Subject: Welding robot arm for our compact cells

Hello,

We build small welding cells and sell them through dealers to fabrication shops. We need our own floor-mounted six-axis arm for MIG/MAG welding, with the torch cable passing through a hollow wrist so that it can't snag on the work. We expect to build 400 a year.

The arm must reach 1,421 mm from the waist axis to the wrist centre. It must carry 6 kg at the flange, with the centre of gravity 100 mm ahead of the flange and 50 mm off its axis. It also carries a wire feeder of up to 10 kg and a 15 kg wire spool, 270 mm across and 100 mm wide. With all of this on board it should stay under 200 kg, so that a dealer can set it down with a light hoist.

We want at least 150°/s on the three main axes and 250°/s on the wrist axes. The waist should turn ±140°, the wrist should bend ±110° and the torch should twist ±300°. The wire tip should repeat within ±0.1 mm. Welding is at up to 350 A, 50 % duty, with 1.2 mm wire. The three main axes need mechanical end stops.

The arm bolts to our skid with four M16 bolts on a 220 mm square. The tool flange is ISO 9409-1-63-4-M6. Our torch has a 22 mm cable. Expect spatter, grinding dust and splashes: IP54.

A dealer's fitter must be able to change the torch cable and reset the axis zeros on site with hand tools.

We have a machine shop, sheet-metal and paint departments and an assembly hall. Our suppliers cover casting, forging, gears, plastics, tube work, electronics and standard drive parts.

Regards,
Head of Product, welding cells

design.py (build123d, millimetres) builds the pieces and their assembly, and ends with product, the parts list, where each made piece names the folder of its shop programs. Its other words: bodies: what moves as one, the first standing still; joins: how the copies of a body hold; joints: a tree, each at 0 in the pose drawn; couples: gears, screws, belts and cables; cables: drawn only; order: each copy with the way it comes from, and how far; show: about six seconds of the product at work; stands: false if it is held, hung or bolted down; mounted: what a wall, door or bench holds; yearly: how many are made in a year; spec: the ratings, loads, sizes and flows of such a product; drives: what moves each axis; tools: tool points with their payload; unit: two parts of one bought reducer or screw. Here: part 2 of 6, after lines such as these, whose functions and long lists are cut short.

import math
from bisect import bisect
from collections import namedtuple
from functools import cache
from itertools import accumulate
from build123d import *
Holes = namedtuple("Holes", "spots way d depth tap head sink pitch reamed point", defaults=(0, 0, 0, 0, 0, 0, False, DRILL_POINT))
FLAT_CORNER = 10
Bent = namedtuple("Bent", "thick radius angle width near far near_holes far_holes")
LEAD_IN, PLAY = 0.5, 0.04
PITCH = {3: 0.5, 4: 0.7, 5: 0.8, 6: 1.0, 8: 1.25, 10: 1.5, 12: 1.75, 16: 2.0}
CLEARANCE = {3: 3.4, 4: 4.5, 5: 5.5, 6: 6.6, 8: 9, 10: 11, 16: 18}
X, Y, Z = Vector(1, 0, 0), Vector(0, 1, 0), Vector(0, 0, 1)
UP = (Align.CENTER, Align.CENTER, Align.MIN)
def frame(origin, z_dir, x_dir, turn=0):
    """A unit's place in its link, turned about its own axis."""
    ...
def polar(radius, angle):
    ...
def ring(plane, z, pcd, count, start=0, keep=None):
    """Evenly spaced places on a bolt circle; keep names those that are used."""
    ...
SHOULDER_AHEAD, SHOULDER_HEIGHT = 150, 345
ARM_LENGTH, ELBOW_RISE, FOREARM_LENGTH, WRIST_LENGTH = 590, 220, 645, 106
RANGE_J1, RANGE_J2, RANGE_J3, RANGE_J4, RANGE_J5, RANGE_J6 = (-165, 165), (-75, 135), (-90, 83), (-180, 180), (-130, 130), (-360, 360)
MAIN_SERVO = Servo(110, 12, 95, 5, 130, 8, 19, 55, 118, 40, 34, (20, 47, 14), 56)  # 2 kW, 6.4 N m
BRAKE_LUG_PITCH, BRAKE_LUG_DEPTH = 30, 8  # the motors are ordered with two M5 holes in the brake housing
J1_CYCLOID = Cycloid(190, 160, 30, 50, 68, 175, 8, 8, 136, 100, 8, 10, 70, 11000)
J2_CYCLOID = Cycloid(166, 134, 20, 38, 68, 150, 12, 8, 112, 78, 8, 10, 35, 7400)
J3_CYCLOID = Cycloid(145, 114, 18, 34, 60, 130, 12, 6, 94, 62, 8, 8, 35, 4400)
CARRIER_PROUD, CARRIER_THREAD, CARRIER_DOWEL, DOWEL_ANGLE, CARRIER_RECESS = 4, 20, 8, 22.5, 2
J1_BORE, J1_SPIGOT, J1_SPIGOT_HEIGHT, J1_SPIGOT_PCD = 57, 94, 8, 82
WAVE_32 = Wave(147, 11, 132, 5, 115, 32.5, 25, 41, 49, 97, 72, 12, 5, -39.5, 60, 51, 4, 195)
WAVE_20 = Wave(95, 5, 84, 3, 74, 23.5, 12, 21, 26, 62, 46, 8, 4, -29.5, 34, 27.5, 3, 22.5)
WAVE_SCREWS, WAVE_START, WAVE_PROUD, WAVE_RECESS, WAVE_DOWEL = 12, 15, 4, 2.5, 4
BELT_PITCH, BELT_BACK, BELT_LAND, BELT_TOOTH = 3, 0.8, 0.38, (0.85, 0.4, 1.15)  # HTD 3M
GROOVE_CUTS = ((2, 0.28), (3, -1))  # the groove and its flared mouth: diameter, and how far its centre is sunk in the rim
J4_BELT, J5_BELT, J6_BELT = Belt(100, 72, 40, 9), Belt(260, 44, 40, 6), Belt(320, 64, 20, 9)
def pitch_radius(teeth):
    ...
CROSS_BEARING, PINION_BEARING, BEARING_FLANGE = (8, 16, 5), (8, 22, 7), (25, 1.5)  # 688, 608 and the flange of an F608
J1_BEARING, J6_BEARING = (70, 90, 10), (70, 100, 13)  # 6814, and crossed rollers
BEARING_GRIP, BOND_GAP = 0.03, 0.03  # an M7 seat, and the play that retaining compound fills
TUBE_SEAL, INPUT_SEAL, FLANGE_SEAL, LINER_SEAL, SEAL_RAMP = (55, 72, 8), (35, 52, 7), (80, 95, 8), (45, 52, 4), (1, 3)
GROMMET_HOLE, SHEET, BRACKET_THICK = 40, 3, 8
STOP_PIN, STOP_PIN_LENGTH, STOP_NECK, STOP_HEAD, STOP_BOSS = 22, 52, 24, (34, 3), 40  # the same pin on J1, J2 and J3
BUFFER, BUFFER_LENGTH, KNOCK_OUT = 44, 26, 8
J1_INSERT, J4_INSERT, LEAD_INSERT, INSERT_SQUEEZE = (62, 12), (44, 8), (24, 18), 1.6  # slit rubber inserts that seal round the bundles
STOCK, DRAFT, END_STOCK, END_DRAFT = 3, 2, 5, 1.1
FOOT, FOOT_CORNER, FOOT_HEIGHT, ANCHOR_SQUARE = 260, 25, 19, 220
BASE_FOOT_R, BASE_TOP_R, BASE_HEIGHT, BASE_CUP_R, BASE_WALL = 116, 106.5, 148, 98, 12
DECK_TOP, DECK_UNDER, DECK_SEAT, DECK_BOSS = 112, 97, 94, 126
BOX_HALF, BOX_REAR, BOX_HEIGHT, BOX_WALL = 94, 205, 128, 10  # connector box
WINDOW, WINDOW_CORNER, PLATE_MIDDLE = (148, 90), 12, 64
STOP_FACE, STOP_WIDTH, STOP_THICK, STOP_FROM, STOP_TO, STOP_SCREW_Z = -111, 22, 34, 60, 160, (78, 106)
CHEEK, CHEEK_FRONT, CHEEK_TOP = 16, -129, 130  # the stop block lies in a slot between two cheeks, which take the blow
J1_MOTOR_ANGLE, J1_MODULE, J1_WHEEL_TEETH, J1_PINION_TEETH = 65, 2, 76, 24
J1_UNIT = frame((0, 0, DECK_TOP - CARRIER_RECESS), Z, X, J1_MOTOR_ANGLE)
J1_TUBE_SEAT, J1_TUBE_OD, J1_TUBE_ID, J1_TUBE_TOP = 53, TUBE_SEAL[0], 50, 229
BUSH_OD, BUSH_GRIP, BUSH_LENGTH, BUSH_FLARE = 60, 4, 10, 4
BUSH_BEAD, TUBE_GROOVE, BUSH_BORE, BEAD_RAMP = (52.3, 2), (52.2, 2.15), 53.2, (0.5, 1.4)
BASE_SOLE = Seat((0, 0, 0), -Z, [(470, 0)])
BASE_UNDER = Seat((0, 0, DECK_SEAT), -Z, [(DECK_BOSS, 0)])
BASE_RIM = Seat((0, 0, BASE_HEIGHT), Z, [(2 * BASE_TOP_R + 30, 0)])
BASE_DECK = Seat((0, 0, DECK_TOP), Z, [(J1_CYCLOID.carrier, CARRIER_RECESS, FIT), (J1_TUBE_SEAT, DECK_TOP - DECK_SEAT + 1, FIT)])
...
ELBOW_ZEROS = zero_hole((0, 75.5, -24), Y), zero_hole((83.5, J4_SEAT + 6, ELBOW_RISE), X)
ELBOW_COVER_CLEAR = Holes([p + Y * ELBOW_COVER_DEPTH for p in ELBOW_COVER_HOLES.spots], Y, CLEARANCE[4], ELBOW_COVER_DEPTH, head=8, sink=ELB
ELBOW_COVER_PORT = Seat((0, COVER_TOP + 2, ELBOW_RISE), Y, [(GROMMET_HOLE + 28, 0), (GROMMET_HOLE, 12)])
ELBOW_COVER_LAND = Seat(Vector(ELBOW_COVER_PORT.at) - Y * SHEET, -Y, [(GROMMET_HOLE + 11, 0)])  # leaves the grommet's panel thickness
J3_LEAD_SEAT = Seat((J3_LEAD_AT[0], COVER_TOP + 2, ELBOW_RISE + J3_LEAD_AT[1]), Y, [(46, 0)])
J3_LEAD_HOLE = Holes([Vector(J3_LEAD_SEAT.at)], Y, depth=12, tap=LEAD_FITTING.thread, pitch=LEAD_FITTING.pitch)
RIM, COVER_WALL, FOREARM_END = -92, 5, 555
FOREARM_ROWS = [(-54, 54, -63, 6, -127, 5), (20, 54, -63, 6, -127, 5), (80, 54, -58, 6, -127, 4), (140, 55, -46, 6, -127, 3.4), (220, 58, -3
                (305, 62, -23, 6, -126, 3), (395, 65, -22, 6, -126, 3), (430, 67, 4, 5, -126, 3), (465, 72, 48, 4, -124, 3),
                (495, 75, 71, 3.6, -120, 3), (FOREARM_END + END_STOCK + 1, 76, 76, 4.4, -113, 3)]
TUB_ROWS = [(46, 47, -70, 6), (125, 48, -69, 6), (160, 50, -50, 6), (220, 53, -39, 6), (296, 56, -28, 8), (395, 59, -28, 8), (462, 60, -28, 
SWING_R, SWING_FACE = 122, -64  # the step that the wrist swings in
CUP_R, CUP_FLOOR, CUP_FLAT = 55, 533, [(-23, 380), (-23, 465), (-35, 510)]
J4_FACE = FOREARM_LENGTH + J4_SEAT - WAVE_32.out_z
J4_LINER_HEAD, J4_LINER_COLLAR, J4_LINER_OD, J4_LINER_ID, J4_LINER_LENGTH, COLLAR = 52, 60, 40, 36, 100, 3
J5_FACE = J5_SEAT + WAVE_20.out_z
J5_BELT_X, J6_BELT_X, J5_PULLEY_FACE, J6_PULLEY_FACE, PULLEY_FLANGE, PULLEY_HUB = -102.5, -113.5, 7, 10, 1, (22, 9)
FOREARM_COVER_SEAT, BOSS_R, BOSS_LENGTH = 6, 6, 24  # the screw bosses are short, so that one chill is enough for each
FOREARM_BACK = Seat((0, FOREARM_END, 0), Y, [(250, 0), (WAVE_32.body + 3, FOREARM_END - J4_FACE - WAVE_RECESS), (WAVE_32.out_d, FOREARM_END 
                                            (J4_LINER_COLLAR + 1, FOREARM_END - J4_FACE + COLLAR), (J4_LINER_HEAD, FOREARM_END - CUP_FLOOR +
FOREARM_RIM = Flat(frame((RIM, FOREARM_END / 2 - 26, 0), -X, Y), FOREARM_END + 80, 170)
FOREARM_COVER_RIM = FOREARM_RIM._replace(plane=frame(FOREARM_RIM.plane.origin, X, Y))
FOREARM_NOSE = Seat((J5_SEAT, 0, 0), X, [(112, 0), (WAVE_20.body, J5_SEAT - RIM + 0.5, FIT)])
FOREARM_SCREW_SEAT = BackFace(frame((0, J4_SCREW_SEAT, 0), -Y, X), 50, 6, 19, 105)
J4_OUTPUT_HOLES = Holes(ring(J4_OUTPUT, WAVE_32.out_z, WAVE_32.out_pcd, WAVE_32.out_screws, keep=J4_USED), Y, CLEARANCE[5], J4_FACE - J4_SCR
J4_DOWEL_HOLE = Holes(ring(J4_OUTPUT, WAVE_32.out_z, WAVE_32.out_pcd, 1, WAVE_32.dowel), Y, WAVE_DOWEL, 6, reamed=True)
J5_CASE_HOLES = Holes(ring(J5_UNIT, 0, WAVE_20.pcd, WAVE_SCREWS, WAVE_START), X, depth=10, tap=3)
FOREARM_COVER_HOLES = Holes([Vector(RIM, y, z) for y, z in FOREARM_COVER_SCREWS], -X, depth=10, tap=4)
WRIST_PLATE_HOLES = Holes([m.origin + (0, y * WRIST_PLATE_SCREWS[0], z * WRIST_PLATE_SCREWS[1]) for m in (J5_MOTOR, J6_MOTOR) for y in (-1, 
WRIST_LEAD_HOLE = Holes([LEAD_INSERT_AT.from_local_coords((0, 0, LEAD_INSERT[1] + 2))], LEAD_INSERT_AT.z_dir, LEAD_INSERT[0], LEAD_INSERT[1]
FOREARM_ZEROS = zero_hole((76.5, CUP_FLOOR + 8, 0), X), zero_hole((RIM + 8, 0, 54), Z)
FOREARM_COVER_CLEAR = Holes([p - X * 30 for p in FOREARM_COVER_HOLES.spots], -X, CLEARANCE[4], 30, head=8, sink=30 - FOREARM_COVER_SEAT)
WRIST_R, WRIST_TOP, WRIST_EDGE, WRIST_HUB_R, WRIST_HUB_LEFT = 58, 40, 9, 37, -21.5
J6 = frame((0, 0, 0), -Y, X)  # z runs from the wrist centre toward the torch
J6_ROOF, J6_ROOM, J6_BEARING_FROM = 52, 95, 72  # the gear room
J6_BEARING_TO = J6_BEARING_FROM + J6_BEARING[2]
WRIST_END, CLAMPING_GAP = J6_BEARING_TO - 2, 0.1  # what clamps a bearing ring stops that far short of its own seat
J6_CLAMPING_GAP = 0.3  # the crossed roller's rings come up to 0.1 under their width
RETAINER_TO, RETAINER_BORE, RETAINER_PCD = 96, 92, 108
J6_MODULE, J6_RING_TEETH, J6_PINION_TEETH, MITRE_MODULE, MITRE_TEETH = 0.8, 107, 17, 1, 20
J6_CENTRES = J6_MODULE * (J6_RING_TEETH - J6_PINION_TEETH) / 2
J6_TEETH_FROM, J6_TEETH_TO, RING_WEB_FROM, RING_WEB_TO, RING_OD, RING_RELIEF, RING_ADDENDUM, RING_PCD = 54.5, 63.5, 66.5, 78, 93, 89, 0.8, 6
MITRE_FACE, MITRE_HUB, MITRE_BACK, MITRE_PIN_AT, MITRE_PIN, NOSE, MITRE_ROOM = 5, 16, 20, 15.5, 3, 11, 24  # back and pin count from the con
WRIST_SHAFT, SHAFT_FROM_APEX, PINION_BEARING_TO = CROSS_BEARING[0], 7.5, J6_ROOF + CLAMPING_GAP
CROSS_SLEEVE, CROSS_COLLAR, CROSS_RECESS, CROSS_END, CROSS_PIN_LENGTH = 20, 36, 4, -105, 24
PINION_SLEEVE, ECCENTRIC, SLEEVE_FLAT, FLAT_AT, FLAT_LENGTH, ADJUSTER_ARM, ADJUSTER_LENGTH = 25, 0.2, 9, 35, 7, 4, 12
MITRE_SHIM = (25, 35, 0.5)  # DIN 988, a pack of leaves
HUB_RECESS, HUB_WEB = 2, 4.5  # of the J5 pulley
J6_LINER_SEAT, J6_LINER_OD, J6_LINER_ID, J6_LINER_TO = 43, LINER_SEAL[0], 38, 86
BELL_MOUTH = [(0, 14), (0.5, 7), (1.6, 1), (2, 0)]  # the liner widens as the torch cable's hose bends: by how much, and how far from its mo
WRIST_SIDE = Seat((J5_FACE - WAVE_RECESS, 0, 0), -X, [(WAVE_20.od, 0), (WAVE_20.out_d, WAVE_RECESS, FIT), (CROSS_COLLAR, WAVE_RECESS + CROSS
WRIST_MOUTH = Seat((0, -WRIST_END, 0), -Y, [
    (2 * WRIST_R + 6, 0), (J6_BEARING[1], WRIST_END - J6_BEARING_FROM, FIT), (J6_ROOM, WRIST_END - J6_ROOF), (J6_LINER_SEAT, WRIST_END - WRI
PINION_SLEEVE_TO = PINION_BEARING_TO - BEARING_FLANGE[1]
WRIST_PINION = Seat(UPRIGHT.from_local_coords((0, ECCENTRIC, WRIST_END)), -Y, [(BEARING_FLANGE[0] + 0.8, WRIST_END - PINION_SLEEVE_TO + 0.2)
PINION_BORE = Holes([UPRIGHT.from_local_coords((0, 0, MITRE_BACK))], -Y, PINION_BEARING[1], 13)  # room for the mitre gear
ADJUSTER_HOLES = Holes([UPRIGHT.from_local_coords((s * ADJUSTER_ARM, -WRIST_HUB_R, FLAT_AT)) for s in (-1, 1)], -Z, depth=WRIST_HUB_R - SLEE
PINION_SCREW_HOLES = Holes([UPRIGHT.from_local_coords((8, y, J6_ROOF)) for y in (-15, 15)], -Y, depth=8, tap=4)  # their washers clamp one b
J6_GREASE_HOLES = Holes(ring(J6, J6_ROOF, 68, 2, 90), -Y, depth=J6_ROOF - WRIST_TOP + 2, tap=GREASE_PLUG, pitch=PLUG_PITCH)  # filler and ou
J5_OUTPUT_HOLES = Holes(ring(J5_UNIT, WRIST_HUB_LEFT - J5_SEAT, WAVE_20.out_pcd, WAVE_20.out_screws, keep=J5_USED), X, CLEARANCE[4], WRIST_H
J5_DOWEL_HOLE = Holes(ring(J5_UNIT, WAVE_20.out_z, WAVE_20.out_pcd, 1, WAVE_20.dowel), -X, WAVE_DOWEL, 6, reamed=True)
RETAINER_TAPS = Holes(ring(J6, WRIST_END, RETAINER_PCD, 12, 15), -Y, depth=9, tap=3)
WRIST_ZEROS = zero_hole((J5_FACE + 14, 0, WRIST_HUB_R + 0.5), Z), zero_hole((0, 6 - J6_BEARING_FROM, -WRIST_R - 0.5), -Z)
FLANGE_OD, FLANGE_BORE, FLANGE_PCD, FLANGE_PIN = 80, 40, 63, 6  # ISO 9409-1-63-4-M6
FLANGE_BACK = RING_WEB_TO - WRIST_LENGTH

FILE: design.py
WIRE_GUIDE_AT, WIRE_GUIDE_D, WIRE_GUIDE_LENGTH = Vector(PAD_SIDE + BRACKET_THICK, 330, 490), 20, 184  # the J3 motor swings by behind the bracket's tip
WIRE_GUIDE_END = Holes([Vector(0, 0, 0)], -Z, depth=20, tap=8)
COUPLING_THREAD, COUPLING_STUD, GAS_COUPLING, CONDUIT_COUPLING, CONDUIT = 10, 14, 18, 56, 8
FUNNEL, FUNNEL_LENGTH, FUNNEL_THREAD = 24, 18, 8  # it and the coupling line the eye from end to end, since the wire is live
WIRE_GUIDE_EYE = Holes([Vector(0, WIRE_GUIDE_D / 2, 154)], Y, COUPLING_THREAD + 0.5, WIRE_GUIDE_D)
GAS_CLAMP = frame((PAD_SIDE, 232, 312), -X, -Y)
SPOOL_BRACKET_AT = frame((PAD_SIDE, 0, 0), X, Y)
SPOOL_BRACKET_OUTLINE = [(50, 182), (170, 182), (262, 318), (349, 488), (330, 510), (195, 408), (128, 335), (128, 258), (50, 238)]
RECORD_POST, RECORD_THICK, RECORD_AHEAD, RECORD_ASIDE = 20, 6, 53, 6
RECORD_AT = frame(J2_MOTOR.from_local_coords((-RECORD_AHEAD, MAIN_SERVO.square / 2 + RECORD_POST + RECORD_THICK, MAIN_SERVO.stator - RECORD_ASIDE)), -Z, X)
RECORD_BOARD = Bent(RECORD_THICK, 9, 80, 130, [(0, -79, 6), (48, -79, 6), (48, -43, 8), (130, -12, 6)], [(130, 162, 5), (0, 162, 5)],
                    [(MAIN_SERVO.brake / 2 + RECORD_ASIDE, -RECORD_AHEAD + s * BRAKE_LUG_PITCH / 2, CLEARANCE[5]) for s in (-1, 1)], [])
JUNCTION, JUNCTION_AT, JUNCTION_SCREWS = (16, 36, 54), -48, 46  # plug block in the elbow


# ---------------------------------------------------------------- Lofted bodies
def section(x, y0, y1, z0, z1, n, mid, slope, side):
    """The outline across X at x: y0 to y1 wide at height mid, z0 to z1 high. n: 2 an ellipse, 6 nearly square, (above, below). Both halves lean in by slope, the draft."""
    y, half, edges = (y0 + y1) / 2, (y1 - y0) / 2, []
    for high, power in zip((z1 - mid, z0 - mid), n):
        lean = min(slope * abs(high), 0.6 * half)
        turns = [k * math.pi / 400 for k in range(401)]
        rise = [abs(math.sin(t)) ** (2 / power) if 0 < k < 400 else 0 for k, t in enumerate(turns)]
        fine = [Vector(x, y + (half - lean * r) * math.copysign(abs(math.cos(t)) ** (2 / power), math.cos(t)), mid + high * r) for t, r in zip(turns, rise)]
        run = [0, *accumulate((b - a).length for a, b in zip(fine, fine[1:]))]
        spots = [(bisect(run, s := run[-1] * k / 12) - 1, s) for k in range(1, 12)]
        points = [fine[0], *(fine[i] + (fine[i + 1] - fine[i]) * ((s - run[i]) / (run[i + 1] - run[i])) for i, s in spots), fine[-1]]
        ways = [Vector(0, -lean, way * high).normalized() * (run[-1] / 12) for way in (1, -1)]
        edges.append(Edge.make_spline(points, ways, parameters=list(range(13)), scale=False))
    return Wire([edges[side < 0], Edge.make_line((x, y0, mid), (x, y1, mid))] if side else edges)


def rounded(s, depth, how):
    """Rows that close the end s over depth: a "dome", a barrel about "y" or "z", or "flat" with an edge of that radius."""
    x, y0, y1, z0, z1, n, mid = s
    y, out = (y0 + y1) / 2, []
    for f in (0.12, 0.2, 0.3, 0.4, 0.5, 0.6, 0.7, 0.8, 0.87, 0.93, 0.97, 0.99, 1):
        fy, fz = {"dome": (f, f), "y": (1, f), "z": (f, 1 - (1 - f) ** 4 * 1.3), "flat": (1, 1)}[how]
        edge = abs(depth) * (1 - f) * (how == "flat")
        out.append((x + depth * (1 - math.sqrt(1 - f * f)), y + (y0 - y) * fy + edge, y + (y1 - y) * fy - edge, mid + (z0 - mid) * fz + edge, mid + (z1 - mid) * fz - edge, n, mid))
    return out


def even(rows):
    """Rows at even steps, on curves that pass through the given ones and never overshoot them."""
    flat = [(*r[:5], *(r[5] if isinstance(r[5], tuple) else (r[5], r[5])), r[6]) for r in rows]
    steps = [math.hypot(b[0] - a[0], max(abs(v - u) for u, v in zip(a[1:5], b[1:5]))) for a, b in zip(flat, flat[1:])]
    rates = [[(v - u) / h for u, v in zip(a, b)] for a, b, h in zip(flat, flat[1:], steps)]
    slopes = [rates[0], *([2 * p * q / (p + q) if p * q > 0 else 0 for p, q in zip(a, b)] for a, b in zip(rates, rates[1:])), rates[-1]]
    out, count = [], min(max(round(sum(steps) / 15), 20), 40)
    for i in range(count):
        s, k = i * sum(steps) / (count - 1), 0
        while k < len(steps) - 1 and s > steps[k]:
            s, k = s - steps[k], k + 1
        t, h = s / steps[k], steps[k]
        r = [(1 + 2 * t) * (1 - t) ** 2 * a + t * (1 - t) ** 2 * h * p + t * t * (3 - 2 * t) * b + t * t * (t - 1) * h * q for a, b, p, q in zip(flat[k], flat[k + 1], slopes[k], slopes[k + 1])]
        out.append((*r[:5], (r[5], r[6]), r[7]))
    return out


def laid(rows, wall, start, end, past):
    """The rows, drawn in by the wall and with their ends closed."""
    if wall:
        def slope(k, i):
            a, b = rows[max(k - 1, 0)], rows[min(k + 1, len(rows) - 1)]
            return (b[i] - a[i]) / (b[0] - a[0])
        rows = [(r[0], *(r[i] + wall * math.hypot(1, slope(k, i)) * (1 if i % 2 else -1) for i in range(1, 5)), *r[5:]) for k, r in enumerate(rows)]
    for way, how in ((1, start), (-1, end)):
        first, rest = (rows[0], rows[1:]) if way > 0 else (rows[-1], rows[-2::-1])
        first = (first[0] + way * (wall if how else -past * bool(wall)), *first[1:])
        rows = ((rounded(first, way * max(how[0] - wall, 1), how[1]) if how else [first]) + rest)[::way]
    return even(rows)


def body(rows, wall=0.0, start=None, end=None, side=0, past=1.0, draft=2.0, at=Plane.XY):
    """A smooth solid along X through rows (x, y0, y1, z0, z1, n, mid), parted at mid. With wall: the room inside. side: only what lies above (1) or below (-1) the parting."""
    rows = [(*r[:6], r[6] - side * bool(wall)) for r in laid(rows, wall, start, end, past)]
    near = [(rows[max(k - 1, 0)], rows[min(k + 1, len(rows) - 1)]) for k in range(len(rows))]
    steep = [min(math.hypot(1, max(abs(b[1] - a[1]), abs(b[2] - a[2])) / (b[0] - a[0])), 4) for a, b in near]
    return Solid.make_loft([at * section(*r, math.tan(math.radians(draft)) * s, side) for r, s in zip(rows, steep)])


ALONG_Y = Plane((0, 0, 0), x_dir=Y, z_dir=X)  # rows run along y, are as wide as z, and part across x
ALONG_Z = Plane((0, 0, 0), x_dir=Z, z_dir=X)  # rows run along z, are as wide as -y, and part across x


# ---------------------------------------------------------------- Features
def half(points, plane=Plane.XY):
    """The half section (radius, height) of a round piece about the plane's z axis."""
    return Face(Wire.make_polygon([plane.from_local_coords((r, 0, z)) for r, z in points]))


def turn(points, plane=Plane.XY, mode=Mode.ADD):
    revolve(half(points, plane), Axis(plane.origin, plane.z_dir), mode=mode)


def looking(at, way):
    return Plane(Vector(at), z_dir=way)


def boss(at, way, d, height, edge=0.0, mode=Mode.ADD):
    """A cast boss that ends at a place, d across there and wider at its root."""
    root = d / 2 + height * math.tan(math.radians(DRAFT))
    top = [(d / 2, -edge), (d / 2 - edge, 0)] if edge else [(d / 2, 0)]
    turn([(0, -height), (root, -height), *top, (0, 0)], looking(at, way), mode)


def rib(at, way, to_wall, height):
    """A screw boss that ends at a place and runs out sideways into the wall."""
    with BuildPart() as lug:
        with BuildSketch(Plane(at - way * height, x_dir=to_wall, z_dir=way)):
            SlotCenterPoint((8, 0), (0, 0), 2 * (BOSS_R + height * math.tan(math.radians(END_DRAFT))))
        extrude(amount=height, taper=END_DRAFT)
    return lug.part


def bead(start, end, d):
    """A round rib with domed ends, whose axis lies inside the wall."""
    run = Vector(end) - Vector(start)
    with BuildPart() as ridge:
        with BuildSketch(Plane(start, x_dir=run, z_dir=run.cross(X))):
            SlotCenterPoint((run.length / 2, 0), (0, 0), d)
            split(bisect_by=Plane.XZ)
        revolve(axis=Axis(start, run))
    return ridge.part


def drafted(outline, left, right, edge=0.0):
    """An outline in the parting x = 0, drawn out to both sides with draft and a rounded edge."""
    with BuildPart() as prism:
        extrude(outline, amount=left, dir=X, taper=DRAFT)
        extrude(outline, amount=-right, dir=-X, taper=DRAFT)
        if edge:
            ends = prism.faces().filter_by(Plane.YZ).sort_by(Axis.X)
            fillet(ends[0].edges() + ends[-1].edges(), edge)
    return prism.part


def draft_end(at, way, pull, width):
    """An end that stands across the parting falls away from it on both sides."""
    fall = 250 * math.tan(math.radians(END_DRAFT))
    with BuildSketch(Plane(Vector(at), x_dir=way, z_dir=way.cross(pull))) as wedge:
        Polygon((0, 0), (-fall, -250), (20, -250), (20, 250), (-fall, 250), align=None)
    extrude(wedge.sketch, amount=width / 2, both=True, mode=Mode.SUBTRACT)


def machine_flats(*flats, clear=10):
    for flat in flats:
        with BuildSketch(flat.plane) as face:
            RectangleRounded(flat.width, flat.height, FLAT_CORNER)
        extrude(face.sketch, amount=clear, mode=Mode.SUBTRACT)


def machine_seats(*seats, clear=12):
    cutters = []
    for seat in seats:
        points, above = [(0, clear)], clear
        for d, depth, *fit in seat.steps:
            mouth = min(above, 0)
            wide, long = fit[0] if fit else (0, 0)
            points += [(d / 2 + wide, above), (d / 2 + wide, mouth), (d / 2, mouth - long)] if fit else [(d / 2, above)]
            points.append((d / 2, above := -depth))
        cutters.append(Solid.revolve(half([*dict.fromkeys(points), (0, above)]), 360, Axis.Z).moved(looking(seat.at, seat.way).location))
    add(cutters, mode=Mode.SUBTRACT)


def machine_back_face(seat):
    x, y = polar(seat.offset, seat.swing)
    with BuildSketch(seat.plane) as swept:
        Circle(seat.cutter / 2 + seat.offset)
        Polygon((0, 0), *(polar(100, a) for a in (seat.swing, 180, -seat.swing)), align=None, mode=Mode.SUBTRACT)
        SlotCenterPoint((x, 0), (x, y), seat.cutter)
    extrude(swept.sketch, amount=seat.width, mode=Mode.SUBTRACT)


def drilled(holes):
    """The drill for a row of holes, and how deep its full diameter goes."""
    if holes.tap:
        pitch = holes.pitch or PITCH[holes.tap]
        return round(holes.tap - pitch + 0.01, 1), holes.depth + 2.5 * pitch
    return (holes.d - 0.2, holes.depth + 0.6) if holes.reamed else (holes.d, holes.depth + 0.5)


def drill_holes(*rows, clear=4):
    drills = []
    for holes in rows:
        d, deep = drilled(holes)
        size = (holes.tap or holes.d) / 2
        mouth = [(holes.head / 2, clear), (holes.head / 2, -holes.sink), (size, -holes.sink)] if holes.head else [(size, 0)]
        shank = [(size, -holes.depth), (d / 2, -holes.depth)] if holes.tap or holes.reamed else []
        points = [(0, mouth[0][1]), *mouth, *shank, (d / 2, -deep), (0, -deep - d / 2 / math.tan(math.radians(holes.point / 2)))]
        tool = Solid.revolve(half(points), 360, Axis.Z)
        drills += [tool.moved(looking(spot, holes.way).location) for spot in holes.spots]
    add(drills, mode=Mode.SUBTRACT)


def plain_holes(spots, way, d, depth):
    """Flat-bottomed holes of a bought part."""
    add([Solid.make_cylinder(d / 2, depth, looking(spot, -way)) for spot in spots], mode=Mode.SUBTRACT)


def tube(inner, outer, low, high):
    return [(inner / 2, low), (outer / 2, low), (outer / 2, high), (inner / 2, high)]


def broken(points, size=LEAD_IN, at=None):
    """A half section, counter-clockwise, with its outside corners chamfered: all of them, or those listed."""
    out = []
    for k, corner in enumerate(points):
        a, b, c = (Vector(*p) for p in (points[k - 1], corner, points[(k + 1) % len(points)]))
        if corner[0] and (b - a).cross(c - b).Z > 0 and (at is None or k in at):
            out += [(round(p.X, 4), round(p.Y, 4)) for p in (b + (a - b).normalized() * size, b + (c - b).normalized() * size)]
        else:
            out.append(corner)
    return out


def spur(module, teeth, backlash, addendum=1, dedendum=1.25):
    """The outline of a 20 degree involute wheel, with a tooth on +x."""
    pressure, pitch = math.radians(20), module * teeth / 2
    base, tip, root = pitch * math.cos(pressure), pitch + addendum * module, pitch - dedendum * module

    def flank(r):
        a = math.acos(min(base / r, 1))
        return math.degrees((math.pi * module / 2 - backlash) / (2 * pitch) + math.tan(pressure) - pressure - math.tan(a) + a)

    low, edges = max(base, root), []
    radii = (low, (low + tip) / 2, tip)
    for k in range(teeth):
        middle, step = 360 * k / teeth, 360 / teeth
        edges += [Edge.make_three_point_arc(*(polar(r, middle + s * flank(r)) for r in radii)) for s in (-1, 1)]
        edges.append(Edge.make_three_point_arc(*(polar(tip, middle + s * flank(tip)) for s in (-1, 0, 1))))
        edges.append(Edge.make_three_point_arc(*(polar(root, middle + a) for a in (flank(low), step / 2, step - flank(low)))))
        if low > root:
            edges += [Edge.make_line(polar(root, middle + s * flank(low)), polar(low, middle + s * flank(low))) for s in (-1, 1)]
    return Face(Wire(edges))


def cut_teeth(module, teeth, backlash, low, high):
    gaps = Face(Wire.make_circle(module * (teeth / 2 + 2)), [spur(module, teeth, backlash).outer_wire()])
    extrude(Pos(0, 0, low - 0.5) * gaps, amount=high - low + 1, dir=Z, mode=Mode.SUBTRACT)


def pulley_radius(teeth):
    return round(pitch_radius(teeth) - BELT_LAND, 2)


def cut_grooves(teeth, low, high, start=0):
    """HTD 3M grooves; the first lies start degrees from +x."""
    with Locations((0, 0, low)):
        for d, sunk in GROOVE_CUTS:
            with PolarLocations(pulley_radius(teeth) - sunk, teeth, start):
                Cylinder(d / 2, high - low, align=UP, mode=Mode.SUBTRACT)


def outline(points, radius=0):
    """A plate's outline; a corner (x, y, r) has its own radius."""
    face = Face(Wire.make_polygon([Vector(*p[:2]) for p in points]))
    for x, y, *own in points:
        if r := own[0] if own else radius:
            face = face.fillet_2d(r, [face.vertices().sort_by_distance((x, y, 0))[0]])
    return face


def beyond_bend(sheet):
    """Where the far leg's underside lies."""
    reach = sheet.thick + sheet.radius
    return Pos(0, 0, reach) * Rot(sheet.angle, 0, 0) * Pos(0, 0, -reach)


def bend_sheet(sheet):
    edge = [(sheet.width, 0), (0, 0)]
    for place, points, holes in ((Location(), edge + sheet.near, sheet.near_holes), (beyond_bend(sheet), edge[::-1] + sheet.far, sheet.far_holes)):
        leg = Face(outline(points).outer_wire(), [Wire.make_circle(d / 2, Plane((x, y, 0))) for x, y, d in holes])
        extrude(leg.moved(place), amount=sheet.thick, dir=Plane(place).z_dir)
    strip = Face(Wire.make_polygon([(0, 0, 0), (sheet.width, 0, 0), (sheet.width, 0, sheet.thick), (0, 0, sheet.thick)]))
    revolve(strip, Axis((0, 0, sheet.thick + sheet.radius), X), sheet.angle)


# ---------------------------------------------------------------- Castings
@cache
def base_pattern():
    slope = math.tan(math.radians(DRAFT))
    with BuildPart() as base:
        with BuildSketch(Plane.XY.offset(-STOCK)):
            RectangleRounded(FOOT + 1, FOOT + 1, FOOT_CORNER)
        extrude(amount=FOOT_HEIGHT + STOCK, taper=DRAFT)
        fillet(base.edges().group_by(Axis.Z)[-1], 3)
        with BuildSketch(Plane.XZ) as cone:
            Polygon((0, 0), (BASE_FOOT_R + 9, 0), (BASE_FOOT_R + 9, FOOT_HEIGHT), (BASE_FOOT_R, FOOT_HEIGHT), (BASE_TOP_R, BASE_HEIGHT + STOCK), (0, BASE_HEIGHT + STOCK), align=None)
            fillet(cone.vertices().sort_by_distance((BASE_FOOT_R, FOOT_HEIGHT))[0], 7)
        revolve(axis=Axis.Z)
        with BuildSketch(Plane.XY.offset(-STOCK)) as plan:  # connector box
            with Locations((0, 30)):
                RectangleRounded(2 * BOX_HALF + 4, BOX_REAR + 6 - 30, 12, align=(Align.CENTER, Align.MIN))
        box = extrude(amount=BOX_HEIGHT + STOCK, taper=DRAFT, mode=Mode.PRIVATE)
        add(box.fillet(6, box.edges().group_by(Axis.Z)[-1]))
        with BuildSketch(Plane.XY):  # cheeks for the J1 stop
            with Locations((0, CHEEK_FRONT)):
                RectangleRounded(STOP_WIDTH + 2 * CHEEK + 8, 40, 8, align=(Align.CENTER, Align.MIN))
        extrude(amount=CHEEK_TOP, taper=DRAFT)
        with BuildSketch(Plane.XZ) as cup:  # the reducer stands in this cup
            Polygon((0, DECK_TOP), (BASE_CUP_R - 50 * slope, DECK_TOP), (BASE_CUP_R, DECK_TOP + 50), (0, DECK_TOP + 50), align=None)
            fillet(cup.vertices().sort_by_distance((BASE_CUP_R, DECK_TOP))[0], 6)
        revolve(axis=Axis.Z, mode=Mode.SUBTRACT)
    return base.part


@cache
def base_core(print_length=25):
    """The cable room, open below."""
    low, wide = -STOCK - print_length, BASE_FOOT_R - BASE_WALL
    with BuildPart() as core:
        with BuildSketch(Plane.XZ) as room:
            Polygon((0, low), (wide, low), (wide + 2, -STOCK), (wide - 6, DECK_UNDER), (DECK_BOSS / 2 + 2, DECK_UNDER), (DECK_BOSS / 2 - 4, DECK_SEAT - STOCK), (0, DECK_SEAT - STOCK), align=None)
            fillet(room.vertices().sort_by_distance((wide, DECK_UNDER))[0], 8)
        revolve(axis=Axis.Z)
        with BuildSketch(Plane.XY.offset(-STOCK)) as plan:
            with Locations((0, DECK_BOSS / 2 + 2)):
                RectangleRounded(2 * (BOX_HALF - BOX_WALL) + 6, BOX_REAR - BOX_WALL - DECK_BOSS / 2, 10, align=(Align.CENTER, Align.MIN))
        box = extrude(amount=DECK_UNDER + STOCK - 1, taper=DRAFT, mode=Mode.PRIVATE)
        add(box.fillet(4, box.edges().group_by(Axis.Z)[-1]))
        extrude(plan.sketch, amount=print_length, dir=-Z, taper=DRAFT)
        with BuildSketch(Plane.XY.offset(DECK_UNDER - 8)):  # behind the cup the box is higher
            with Locations((0, BASE_TOP_R + 4)):
                RectangleRounded(WINDOW[0] + 4, BOX_REAR - BOX_WALL - BASE_TOP_R - 6, 8, align=(Align.CENTER, Align.MIN))
        upper = extrude(amount=BOX_HEIGHT - BOX_WALL - DECK_UNDER + 8, taper=DRAFT, mode=Mode.PRIVATE)
        add(upper.fillet(4, upper.edges().group_by(Axis.Z)[-1]))
        boss(Vector(BASE_POST_SEAT.at) - Z * 2, -Z, 18, 28, 1, Mode.SUBTRACT)
        for seat in BASE_EARTH_SEATS:
            boss(seat.at - Z * 2, -Z, EARTH_BOSS, 8, 1, Mode.SUBTRACT)
    return core.part


def make_base():
    with BuildPart() as base:
        add(base_pattern())
        add(base_core(), mode=Mode.SUBTRACT)
        machine_seats(BASE_SOLE, BASE_UNDER, BASE_POST_SEAT, *BASE_EARTH_SEATS, BASE_RIM, BASE_DECK)
        machine_flats(BASE_REAR, BASE_FRONT, clear=20)
        with BuildSketch(PANEL):
            RectangleRounded(*WINDOW, WINDOW_CORNER)
        extrude(amount=-BOX_WALL - 4, mode=Mode.SUBTRACT)
        drill_holes(ANCHOR_HOLES, SOLE_DOWEL_HOLES, DECK_HOLES, *WEEP_HOLES, J1_CARRIER_HOLES, J1_DOWEL_HOLE, PLATE_HOLES, STOP_HOLES, BASE_POST_HOLE, BASE_EARTH_HOLES, BASE_ZERO)
    return base.part


@cache
def turret_pattern():
    shoulder = Plane((0, -SHOULDER_AHEAD, SHOULDER_HEIGHT), x_dir=Z, z_dir=X)  # angles count forward from upright
    with BuildPart() as turret:
        with BuildSketch(Plane.XZ) as case:  # gear case
            Polygon((0, SKIRT - END_STOCK - 1), (CASE_R, SKIRT - END_STOCK - 1), (CASE_R, CASE_TO), (0, CASE_TO + 5), align=None)
            fillet(case.vertices().sort_by_distance((CASE_R, CASE_TO))[0], CASE_EDGE)
        revolve(axis=Axis.Z)
        draft_end((0, 0, SKIRT - END_STOCK), -Z, X, 250)
        with BuildSketch(Plane.YZ, mode=Mode.PRIVATE) as pad:  # pad for the J1 motor
            with Locations((J1_MOTOR.origin.Y, (PAD_FROM + PAD_TOP) / 2 + 1.5)):
                RectangleRounded(2 * PAD_HALF + 4, PAD_TOP - PAD_FROM + 8, 10)
        add(drafted(pad.sketch, PAD_SIDE + STOCK, PAD_RIGHT, 4))
        turn([(0, -24), (GUIDE_BOSS / 2, -24), (GUIDE_BOSS / 2, 2.5), (0, STOCK + 1)], looking(TURRET_INSERT.at, Z))
        turn([(0, -24), (STOP_BOSS / 2, -24), (STOP_BOSS / 2, 2), (0, STOCK + 1)], looking(TURRET_STOP.at, -Z))
        turn([(0, -24), (OUTLET_BOSS / 2 + 2, -24), (OUTLET_BOSS / 2, -2.5), (OUTLET_BOSS / 2 - 2, -0.5), (0, 0)], looking(OUTLET_AT, -Y))
        add(body(TURRET_NECK, at=ALONG_Z))
        with BuildSketch(shoulder, mode=Mode.PRIVATE) as housing:  # shoulder housing
            Circle(SHOULDER_R + 1)
        add(drafted(housing.sketch, MOTOR_FACE + STOCK, SHOULDER_FROM - STOCK, 3))
        for limit, way in zip(RANGE_J2, (-1, 1)):  # lugs that end the lower arm's swing
            with BuildSketch(shoulder, mode=Mode.PRIVATE) as lug:
                corners = [(70, 0, 0), (J2_LUG_R, 0, 4), (J2_LUG_R, way * 16, 8), (66, way * 50, 0)][::way]
                add(Rot(0, 0, limit + way * J2_STOP_MARGIN) * outline(corners))
            add(drafted(lug.sketch, 8, SHOULDER_FROM + 2, 3))
        turn([(0, -30), (LIFT_BOSS / 2 + 3, -30), (LIFT_BOSS / 2, 2), (0, STOCK + 1)], looking(TURRET_LIFT.at, Z))
        boss((-1, -SHOULDER_AHEAD, SHOULDER_HEIGHT), X, J2_CYCLOID.body - 2 * STOCK - 2, 40, 3, Mode.SUBTRACT)  # pocket for the J2 reducer
        boss((SHOULDER_RIGHT.at[0] + 27, -SHOULDER_AHEAD, SHOULDER_HEIGHT), X, J2_CYCLOID.od - 2 * STOCK, 32, 3, Mode.SUBTRACT)
    return turret.part


@cache
def turret_core(print_length=30):
    with BuildPart() as core:
        mouth, room, neck = J1_CYCLOID.od / 2 - STOCK - 2, J1_CYCLOID.body / 2 - STOCK, J1_BORE / 2 - STOCK
        turn([(0, SKIRT - print_length), (mouth, SKIRT - print_length), (mouth, CASE_FROM - STOCK), (room, CASE_FROM - STOCK), (room, GEAR_ROOM_TOP - STOCK - 4), (room - 4, GEAR_ROOM_TOP - STOCK),
              (neck, GEAR_ROOM_TOP - STOCK), (neck, PAD_TOP + print_length), (0, PAD_TOP + print_length)])
    return core.part

def make_turret():
    with BuildPart() as turret:
        add(turret_pattern())
        add(turret_core(), mode=Mode.SUBTRACT)
        machine_flats(TURRET_TOP)
        machine_back_face(TURRET_GUIDE)
        machine_seats(TURRET_UNDER, TURRET_MOTOR, TURRET_INSERT, TURRET_LIFT, TURRET_STOP, J1_GREASE_SEAT, SHOULDER_RIGHT, SHOULDER_LEFT, TURRET_SIDE)
        drill_holes(J1_CASE_HOLES, J1_MOTOR_HOLES, J2_CASE_HOLES, J2_MOTOR_HOLES, LIFT_HOLE, J1_STOP_HOLE, SPOOL_BRACKET_HOLES, HARNESS_GUIDE_HOLES, J1_GREASE_HOLE)
        drill_holes(CLAMP_HOLES, J1_OUTLET, J2_OUTLET, *TURRET_ZEROS)
    return turret.part


ARM_ENDS = dict(start=(80, "z"), end=(64, "z"), at=ALONG_Z)


@cache
def lower_arm_pattern():
    with BuildPart() as arm:
        add(body(ARM_ROWS, **ARM_ENDS))
        for hub in (J2_HUB, J3_HUB):
            boss((hub.face + CARRIER_RECESS + STOCK, 0, hub.z), X, hub.boss, hub.face - ARM_PARTING, 1)
            top = ARM_FOOT if hub is J2_HUB else hub.cap - STOCK
            boss((top, 0, hub.z), -X, hub.boss, ARM_PARTING - STOCK - top, 1)
        for seat in ARM_STOPS:
            boss(Vector(seat.at) + X * 2, X, STOP_BOSS, 26, 1)
        for seat in SLEEVE_SEATS:
            boss(seat.at - X * 2, -X, SLEEVE_BOSS, 20, 1)
        boss(ARM_EARTH_SEAT.at - X * 2, -X, EARTH_BOSS, 10, 1)
    return arm.part


@cache
def lower_arm_core(print_length=35):
    with BuildPart() as core:
        add(body(ARM_ROWS, ARM_WALL, **ARM_ENDS))
        for hub in (J2_HUB, J3_HUB):
            boss((hub.cap + 16, 0, hub.z), X, hub.boss - 4, 30, 2, Mode.SUBTRACT)  # rim for the cap's screws
            boss((hub.seat - STOCK, 0, hub.z), -X, hub.opening - 10, 24, 2, Mode.SUBTRACT)  # floor for the carrier's screws
            turn([(0, -28), (hub.opening / 2, -28), (hub.opening / 2 - 2, print_length), (0, print_length)], looking((hub.cap, 0, hub.z), -X))
        for seat in ARM_STOPS:  # pillars from wall to wall for the stop pins
            turn([(0, -60), (STOP_BOSS / 2 + 2, -60), (STOP_BOSS / 2, 0), (STOP_BOSS / 2 + 1, 30), (0, 30)], looking((ARM_PARTING, *seat.at[1:]), X), Mode.SUBTRACT)
    return core.part


def make_lower_arm():
    with BuildPart() as arm:
        add(lower_arm_pattern())
        add(lower_arm_core(), mode=Mode.SUBTRACT)
        for hub in (J2_HUB, J3_HUB):
            machine_seats(hub_inside(hub), hub_outside(hub))
            drill_holes(hub_holes(hub), hub_dowel(hub), hub_grease(hub), cap_holes(hub))
        machine_seats(*ARM_STOPS, *SLEEVE_SEATS, ARM_EARTH_SEAT)
        drill_holes(ARM_STOP_HOLES, SLEEVE_HOLES, ARM_EARTH_HOLE, ARM_CLAMP_HOLES, *ARM_ZEROS)
        drill_holes(*KNOCK_OUT_HOLES)
    return arm.part


def j3_lug(limit, way):
    """It ends the elbow's swing, and is hollowed round the reducer's flange. Angles count forward from straight down."""
    with BuildPart() as lug:
        with BuildSketch(Plane((0, 0, 0), x_dir=-Z, z_dir=-X), mode=Mode.PRIVATE) as side:
            add(Rot(0, 0, limit + J3_STOP_ANGLE + way * J3_STOP_MARGIN) * outline([(r, way * h, corner) for r, h, corner in J3_LUG][::way]))
        add(drafted(side.sketch, 8, J3_LUG_SIDE))
        boss((ELBOW_RIGHT.at[0] - STOCK, 0, 0), X, 2 * J3_HUB_R + 7, 32, 3, Mode.SUBTRACT)
    return lug.part


@cache
def elbow_pattern():
    with BuildPart() as elbow:
        add(body(BARREL_ROWS, at=ALONG_Y))
        draft_end((0, ELBOW_FRONT - END_STOCK, ELBOW_RISE), -Y, X, 200)
        draft_end((0, ELBOW_REAR + END_STOCK, ELBOW_RISE), Y, X, 200)
        add(body(ELBOW_NECK, start=(78, "z"), at=ALONG_Z))
        boss((MOTOR_FACE + STOCK, 0, 0), X, 2 * J3_HUB_R - 2, 25, 1)
        boss((ELBOW_RIGHT.at[0] - STOCK, 0, 0), -X, 2 * J3_HUB_R - 4, 20, 1)
        with BuildSketch(Plane.YZ, mode=Mode.PRIVATE) as ear:
            with Locations((EAR[0], EAR[2])):
                RectangleRounded(EAR[1] - EAR[0], EAR[3] - EAR[2], 12, align=(Align.MIN, Align.MIN))
        add(drafted(ear.sketch, MOTOR_FACE + 2.5, -8, 2))
        add([j3_lug(limit, way) for limit, way in zip(RANGE_J3, (-1, 1))])
        add([bead(*row) for row in ELBOW_RIBS])
        boss(CONDUIT_AT - X * 2, -X, 52, 12, 1)
        boss((-1, 0, 0), X, J3_CYCLOID.body - 2 * STOCK - 2, 30, 3, Mode.SUBTRACT)  # pocket for the J3 reducer
    return elbow.part


@cache
def elbow_core(print_length=35):
    with BuildPart() as core:
        add(body(BARREL_ROWS, ELBOW_WALL, past=print_length, at=ALONG_Y))
        with Locations((0, ELBOW_BULKHEAD + STOCK, ELBOW_RISE)):  # bulkhead for the J4 reducer
            Box(300, 200, 300, align=(Align.CENTER, Align.MAX, Align.CENTER), mode=Mode.SUBTRACT)
        add(body(NECK_ROOM, start=(8, "flat"), at=ALONG_Z))
        turn(tube(0, WAVE_32.body - 2 * STOCK, J4_SEAT - ELBOW_BULKHEAD - 6, J4_SEAT - ELBOW_FRONT + print_length), J4_UNIT)
        add([rib(spot + Y * STOCK, Y, Vector(x, 0, z), BOSS_LENGTH) for spot, (x, z) in zip(ELBOW_COVER_HOLES.spots, COVER_BOSSES)], mode=Mode.SUBTRACT)
    return core.part


def make_elbow():
    with BuildPart() as elbow:
        add(elbow_pattern())
        add(elbow_core(), mode=Mode.SUBTRACT)
        machine_flats(ELBOW_EAR)
        machine_seats(ELBOW_RIGHT, ELBOW_LEFT, ELBOW_MOUTH, ELBOW_BACK, ELBOW_CONDUIT)
        turn(tube(0, BULKHEAD_FACED, 0, 4), looking((0, ELBOW_BULKHEAD, ELBOW_RISE), Y), Mode.SUBTRACT)
        drill_holes(J3_CASE_HOLES, J3_MOTOR_HOLES, GUARD_HOLES, FEEDER_BRACKET_HOLES, J4_CASE_HOLES, J4_POST_HOLES, ELBOW_COVER_HOLES, CONDUIT_HOLE, J3_OUTLET, *ELBOW_ZEROS)
    return elbow.part


def elbow_cover_body(wall=0):
    """The elbow's last section, drawn in toward a flat back."""
    _, *sides, n, mid = BARREL_ROWS[-1]
    depth, edge, sections = ELBOW_COVER_DEPTH - wall, ELBOW_COVER_EDGE - wall, []
    for y, shrink in [(-STOCK - bool(wall), 0), ((depth - edge) / 2, 0), *((depth - edge + polar(edge, a)[1], edge - polar(edge, a)[0]) for a in (0, 20, 40, 60, 75))]:
        shrink += wall + y * math.tan(math.radians(DRAFT + 1))
        sections.append(ALONG_Y * section(ELBOW_REAR + y, *(v + shrink * (-1) ** k for k, v in enumerate(sides)), (n, n), mid, math.tan(math.radians(DRAFT)), 0))
    return Solid.make_loft(sections)


@cache
def elbow_cover_core():
    with BuildPart() as room:
        add(elbow_cover_body(ELBOW_COVER_WALL))
        add([rib(spot - Y * (STOCK + 2), -Y, Vector(x, 0, z), ELBOW_COVER_DEPTH + 2) for spot, (x, z) in zip(ELBOW_COVER_HOLES.spots, COVER_BOSSES)], mode=Mode.SUBTRACT)
    return room.part


@cache
def elbow_cover_pattern():
    with BuildPart() as cover:
        add(elbow_cover_body())
        for seat in (ELBOW_COVER_PORT, J3_LEAD_SEAT):
            boss(Vector(seat.at) + Y * 2, Y, seat.steps[0][0] - 8, 7, 1)
    return cover.part


def make_elbow_cover():
    with BuildPart() as cover:
        add(elbow_cover_pattern())
        add(elbow_cover_core(), mode=Mode.SUBTRACT)
        machine_seats(ELBOW_BACK._replace(way=-Y), ELBOW_COVER_PORT, ELBOW_COVER_LAND, J3_LEAD_SEAT)
        drill_holes(ELBOW_COVER_CLEAR, J3_LEAD_HOLE)
    return cover.part


@cache
def forearm_cup():
    """The hollow of the root ring; its flat side is the beam's inner face."""
    with BuildPart() as cup:
        turn(tube(0, 2 * CUP_R, CUP_FLAT[0][1], CUP_FLOOR), looking((0, 0, 0), Y))
        with BuildSketch(Plane.XY):
            Polygon(*CUP_FLAT, (CUP_FLAT[-1][0], CUP_FLOOR), (-100, CUP_FLOOR), (-100, CUP_FLAT[0][1]), align=None)
        extrude(amount=CUP_R + 1, both=True, mode=Mode.SUBTRACT)
    return cup.part


@cache
def forearm_tub():
    """The beam's hollow, open toward the cover, with bosses for the screws of cover and motors."""
    with BuildPart() as tub:
        add(body([(y, -h, h, RIM - STOCK - 5, x, n, RIM - STOCK - 1) for y, h, x, n in TUB_ROWS], side=1, at=ALONG_Y))
        add([rib(spot - X * (STOCK + 2), -X, Z * spot.Z, BOSS_LENGTH) for spot in FOREARM_COVER_HOLES.spots[1:] + WRIST_PLATE_HOLES.spots], mode=Mode.SUBTRACT)
    return tub.part


@cache
def forearm_pattern():
    parting = RIM - STOCK
    with BuildPart() as forearm:
        add(body([(y, -h, h, parting - 5, x, n, parting) for y, h, x, n, *_ in FOREARM_ROWS], start=(54, "z"), side=1, draft=1.5, at=ALONG_Y))
        draft_end((parting - 1, FOREARM_END + END_STOCK + 0.5, 0), Y, X, 200)
        boss((SWING_FACE, 0, 0), -X, 2 * SWING_R, 30, 3, Mode.SUBTRACT)
    return forearm.part


def make_forearm():
    with BuildPart() as forearm:
        add(forearm_pattern())
        add([forearm_tub(), forearm_cup()], mode=Mode.SUBTRACT)
        machine_flats(FOREARM_RIM)
        machine_seats(FOREARM_BACK, FOREARM_NOSE)
        machine_back_face(FOREARM_SCREW_SEAT)
        drill_holes(J4_OUTPUT_HOLES, J4_DOWEL_HOLE, J5_CASE_HOLES, FOREARM_COVER_HOLES, WRIST_PLATE_HOLES, WRIST_LEAD_HOLE, *FOREARM_ZEROS)
    return forearm.part


@cache
def forearm_cover_pattern(wall=0):
    rows = [(min(y, FOREARM_END - 8), -h, h, crown, RIM + 10, n, RIM + STOCK) for y, h, _, _, crown, n in FOREARM_ROWS]
    return body(rows, wall, start=(54, "z"), end=(18, "flat"), side=-1, at=ALONG_Y)


@cache
def forearm_cover_core():
    with BuildPart() as room:
        add(forearm_cover_pattern(COVER_WALL))
        add([rib(spot + X * (STOCK + 2), X, Z * spot.Z if spot.Z else -Y, 40) for spot in FOREARM_COVER_HOLES.spots], mode=Mode.SUBTRACT)
    return room.part


def make_forearm_cover():
    with BuildPart() as cover:
        add(forearm_cover_pattern())
        add(forearm_cover_core(), mode=Mode.SUBTRACT)
        machine_flats(FOREARM_COVER_RIM)
        drill_holes(FOREARM_COVER_CLEAR)
    return cover.part


@cache
def wrist_pattern():
    side = J5_FACE - WAVE_RECESS - STOCK
    with BuildPart() as wrist:
        with BuildSketch(Plane.XY) as housing:  # J6 housing
            Polygon((0, -WRIST_END - END_STOCK - 1), (WRIST_R, -WRIST_END - END_STOCK - 1), (WRIST_R, -WRIST_TOP - 3.5), (0, 3.5 - WRIST_TOP), align=None)
            fillet(housing.vertices().sort_by_distance((WRIST_R, -WRIST_TOP))[0], WRIST_EDGE)
        revolve(axis=Axis.Y)
        draft_end((0, -WRIST_END - STOCK - 1, 0), -Y, Z, 130)
        add(body([(-66, -50, WRIST_HUB_LEFT - 2, -24, 24, 4, 0), (-40, side, WRIST_HUB_LEFT, -34, 34, 6, 0), (-10, side, WRIST_HUB_LEFT, -WRIST_HUB_R, WRIST_HUB_R, 8, 0),
                  (WRIST_HUB_R, side, WRIST_HUB_LEFT, -WRIST_HUB_R, WRIST_HUB_R, 8, 0)], end=(WRIST_HUB_R, "y"), at=Plane((0, 0, 0), x_dir=Y, z_dir=-Z)))  # J5 hub
    return wrist.part


@cache
def wrist_core(print_length=40):
    with BuildPart() as core:
        room, deep = J6_ROOM / 2 - STOCK, J6_ROOF + STOCK
        turn([(0, deep), (room - 4, deep), (room, deep + 4), (room, WRIST_END + print_length), (0, WRIST_END + print_length)], J6)
    return core.part


def make_wrist():
    with BuildPart() as wrist:
        add(wrist_pattern())
        add(wrist_core(), mode=Mode.SUBTRACT)
        machine_seats(WRIST_SIDE, WRIST_MOUTH, WRIST_PINION)
        drill_holes(PINION_BORE, ADJUSTER_HOLES, PINION_SCREW_HOLES, J6_GREASE_HOLES, J5_OUTPUT_HOLES, J5_DOWEL_HOLE, RETAINER_TAPS, *WRIST_ZEROS)
    return wrist.part


# ---------------------------------------------------------------- Turned pieces: half sections (radius, z), counter-clockwise
def stepped(inside, outside):
    """A half section from its bores and its outside diameters, each a list of (diameter, from, to) that rises along z."""
    points = [(d / 2, z) for d, *ends in outside for z in ends] + [(d / 2, z) for d, *ends in inside[::-1] for z in ends[::-1]]
    return list(dict.fromkeys(points))


def tip_diameter(module, teeth):
    return module * (teeth + 2)


def sealed_tube(bore, seat, od, low, shoulder, high, mouth=()):
    """A fixed tube: pressed in up to its shoulder, with a ramp at its free end for the seal's lip."""
    wide, long = SEAL_RAMP
    points = [*stepped([], [(seat + 0.06, low, shoulder), (od, shoulder, high - long)]), (od / 2 - wide, high), (bore / 2, high)]
    if mouth:
        return broken([*points, *((bore / 2 + wider, low + z) for wider, z in mouth)], 0.2, at=[0, 5])
    return broken([*points, (bore / 2, low)], 0.4, at=[0, 5, 6])


J1_TUBE = sealed_tube(J1_TUBE_ID, J1_TUBE_SEAT, J1_TUBE_OD, DECK_SEAT - BUSH_GRIP, J1_UNIT.origin.Z, J1_TUBE_TOP)
J1_TUBE_GROOVE = TUBE_GROOVE[0], DECK_SEAT - TUBE_GROOVE[1], DECK_SEAT
TUBE_BUSH = broken([(BUSH_OD / 2, -BUSH_LENGTH), (BUSH_OD / 2, 0), (BUSH_BEAD[0] / 2 + BEAD_RAMP[0], 0), (BUSH_BEAD[0] / 2, -BEAD_RAMP[1]), (BUSH_BEAD[0] / 2, -BUSH_GRIP),
                    (J1_TUBE_ID / 2 - 0.5, -BUSH_GRIP), (J1_TUBE_ID / 2 - 0.5, -BUSH_GRIP - 1), (J1_TUBE_ID / 2 + 0.5, 2 - BUSH_LENGTH), (J1_TUBE_ID / 2 + BUSH_FLARE, -BUSH_LENGTH)], at=[0, 1])
J1_WHEEL = broken(stepped([(J1_SPIGOT, -J1_WHEEL_RECESS, 0), (J1_BORE, 0, J1_HUB_TOP - J1_WHEEL_FROM)],
                          [(J1_WHEEL_NAVE, -J1_WHEEL_RECESS, 0), (tip_diameter(J1_MODULE, J1_WHEEL_TEETH), 0, J1_WHEEL_WIDTH),
                           (J1_BEARING[0] - BOND_GAP, J1_WHEEL_WIDTH, J1_HUB_TOP - J1_WHEEL_FROM)]))
J1_WHEEL_HOLES = Holes(ring(Plane.XY, J1_WHEEL_WIDTH, J1_SPIGOT_PCD, 6), Z, CLEARANCE[5], J1_WHEEL_WIDTH)
J1_PINION = broken(stepped([(MAIN_SERVO.shaft, 0, J1_PINION_LENGTH)], [(tip_diameter(J1_MODULE, J1_PINION_TEETH), 0, J1_PINION_WIDTH), (J1_PINION_HUB, J1_PINION_WIDTH, J1_PINION_LENGTH)]))
J1_PINION_HOLE = Holes([Vector(J1_PINION_HUB / 2, 0, J1_PINION_SCREW)], X, depth=10, tap=6)
STOP_PIN_TOP = BUFFER_LENGTH + STOP_HEAD[1]
STOP_PIN_SECTION = broken(stepped([(0, -STOP_PIN_LENGTH, STOP_PIN_TOP)], [(STOP_PIN + 0.04, -STOP_PIN_LENGTH, 0), (STOP_NECK, 0, BUFFER_LENGTH), (STOP_HEAD[0], BUFFER_LENGTH, STOP_PIN_TOP)]), 1, at=[0, 5])
J4_PULLEY_TEETH = (1.5, 1.5 + J4_PULLEY_FACE)
J4_PULLEY = broken(stepped([(WAVE_32.in_d, -J4_PULLEY_RECESS, 0), (WAVE_32.bore, 0, J4_PULLEY_TEETH[1])],
                           [(J4_PULLEY_FLANGE, -J4_PULLEY_RECESS, J4_PULLEY_TEETH[0]), (2 * pulley_radius(J4_BELT.driven), *J4_PULLEY_TEETH)]), 0.3)
J4_PULLEY_HOLES = Holes(ring(Plane.XY, J4_PULLEY_TEETH[1], WAVE_32.in_pcd, 6), Z, CLEARANCE[4], J4_PULLEY_TEETH[1])
J5_PULLEY_TEETH, J5_PULLEY_FLANGE = (1, 2 + J5_PULLEY_FACE), 46
J5_PULLEY = broken(stepped([(WAVE_20.in_d, -HUB_RECESS, 0), (WAVE_20.bore, 0, HUB_WEB), (WAVE_20.in_d, HUB_WEB, J5_PULLEY_TEETH[1])],
                           [(J5_PULLEY_FLANGE, -HUB_RECESS, J5_PULLEY_TEETH[0]), (2 * pulley_radius(J5_BELT.driven), *J5_PULLEY_TEETH)]), 0.3)
HUB_HOLES = Holes(ring(Plane.XY, HUB_WEB, WAVE_20.in_pcd, 6), Z, CLEARANCE[3], HUB_WEB)
J4_LINER_FROM = CUP_FLOOR - J4_FACE  # z runs back from the reducer's output face
J4_LINER = broken(stepped([(J4_INSERT[0], J4_LINER_FROM, J4_LINER_FROM + J4_INSERT[1]), (J4_LINER_ID, J4_LINER_FROM + J4_INSERT[1], J4_LINER_FROM + J4_LINER_LENGTH)],
                          [(J4_LINER_HEAD + 0.08, J4_LINER_FROM, -COLLAR), (J4_LINER_COLLAR, -COLLAR, 0), (J4_LINER_OD, 0, J4_LINER_FROM + J4_LINER_LENGTH)]))
J6_LINER = sealed_tube(J6_LINER_ID, J6_LINER_SEAT, J6_LINER_OD, WRIST_TOP, J6_ROOF, J6_LINER_TO, BELL_MOUTH)

CROSS_TO = -CROSS_END - J6_CENTRES
CROSS_BEARINGS = MITRE_BACK, MITRE_BACK + CROSS_BEARING[2], CROSS_TO - CROSS_BEARING[2]  # a pair behind the mitre gear, and one at the pulley
CROSS_SEAT, CROSS_PAIR_TO = CROSS_BEARING[1] + BOND_GAP, MITRE_BACK + 2 * CROSS_BEARING[2]
COLLAR_FROM, COLLAR_TO = MITRE_BACK - CROSS_RECESS + MITRE_SHIM[2], MITRE_BACK - MITRE_SHIM[2]
CROSS_SLEEVE_SECTION = broken(stepped(
    [(MITRE_HUB + 2, COLLAR_FROM, COLLAR_TO), (CROSS_SEAT, COLLAR_TO, CROSS_PAIR_TO), (CROSS_BEARING[1] - 2, CROSS_PAIR_TO, CROSS_BEARINGS[2]), (CROSS_SEAT, CROSS_BEARINGS[2], CROSS_TO)],
    [(CROSS_COLLAR - PLAY, COLLAR_FROM, COLLAR_TO), (CROSS_SLEEVE, COLLAR_TO, CROSS_TO)]), 0.3)
PINION_BEARINGS, PINION_JOURNAL = (MITRE_BACK, PINION_BEARING_TO - PINION_BEARING[2]), WRIST_SHAFT + 0.01  # m5
SLEEVE_JOURNAL, FLOATS_TO = PINION_SLEEVE - 0.02, MITRE_BACK + PINION_BEARING[2] + 0.2
PINION_SLEEVE_BORES = [(PINION_BEARING[1], MITRE_BACK, FLOATS_TO), (PINION_BEARING[1] - 3, FLOATS_TO, FLOATS_TO + 1), (NOSE + 3, FLOATS_TO + 1, PINION_BEARINGS[1] - 1),
                       (PINION_BEARING[1], PINION_BEARINGS[1] - 1, PINION_SLEEVE_TO)]
PINION_SLEEVE_BLANK = broken(stepped(PINION_SLEEVE_BORES, [(PINION_SLEEVE + 0.5, MITRE_BACK, PINION_SLEEVE_TO)]), 0.2)
PINION_SPACER = broken(tube(WRIST_SHAFT + 0.2, NOSE, MITRE_BACK + PINION_BEARING[2], PINION_BEARINGS[1]), 0.3)
J6_PINION = broken(stepped([(0, SHAFT_FROM_APEX, J6_TEETH_TO)], [(PINION_JOURNAL, SHAFT_FROM_APEX, PINION_BEARING_TO), (NOSE, PINION_BEARING_TO, J6_TEETH_FROM),
                                                                (tip_diameter(J6_MODULE, J6_PINION_TEETH), J6_TEETH_FROM, J6_TEETH_TO)]), 0.3)
MITRE_PIN_HOLE = Holes([Vector(WRIST_SHAFT / 2, 0, MITRE_PIN_AT)], X, MITRE_PIN, WRIST_SHAFT + 1)
CROSS_PULLEY_AT = -J6_BELT_X - J6_CENTRES
CROSS_SHAFT_TO = CROSS_PULLEY_AT + J6_PULLEY_FACE / 2 + PULLEY_FLANGE
CROSS_SHAFT = broken(stepped([(0, SHAFT_FROM_APEX, CROSS_SHAFT_TO)], [(WRIST_SHAFT, SHAFT_FROM_APEX, CROSS_SHAFT_TO)]), 0.3)
CROSS_PIN_HOLE = MITRE_PIN_HOLE._replace(spots=[Vector(WRIST_SHAFT / 2, 0, CROSS_PULLEY_AT)])
RING_TIPS, J6_JOURNAL, LINER_ROOM = round(J6_MODULE * (J6_RING_TEETH - 2 * RING_ADDENDUM), 2), J6_BEARING[0] - 0.01, J6_LINER_OD + 1
RING_GEAR = broken(stepped([(RING_TIPS, J6_TEETH_FROM, RING_WEB_FROM), (LINER_ROOM, RING_WEB_FROM, RING_WEB_TO - J6_CLAMPING_GAP)],
                           [(RING_OD, J6_TEETH_FROM, J6_BEARING_FROM - 1), (FLANGE_OD, J6_BEARING_FROM - 1, J6_BEARING_FROM), (J6_JOURNAL, J6_BEARING_FROM, RING_WEB_TO - J6_CLAMPING_GAP)]), 0.3)
RETAINER = broken(stepped([(J6_BEARING[1] + PLAY, WRIST_END + J6_CLAMPING_GAP, J6_BEARING_TO), (RETAINER_BORE, J6_BEARING_TO, RETAINER_TO - FLANGE_SEAL[2]), (FLANGE_SEAL[1], RETAINER_TO - FLANGE_SEAL[2], RETAINER_TO)],
                          [(2 * WRIST_R, WRIST_END + J6_CLAMPING_GAP, RETAINER_TO)]))
FLANGE_SHOULDER, LINER_SEAL_TO, LINER_ROOM_TO = J6_BEARING_TO - WRIST_LENGTH, FLANGE_BACK + LINER_SEAL[2], J6_LINER_TO + 1 - WRIST_LENGTH
TOOL_FLANGE = broken(stepped([(LINER_SEAL[1], FLANGE_BACK, LINER_SEAL_TO), (LINER_ROOM, LINER_SEAL_TO, LINER_ROOM_TO), (FLANGE_BORE, LINER_ROOM_TO, 0)],
                             [(J6_JOURNAL, FLANGE_BACK, FLANGE_SHOULDER), (FLANGE_OD - PLAY, FLANGE_SHOULDER, 0)]))
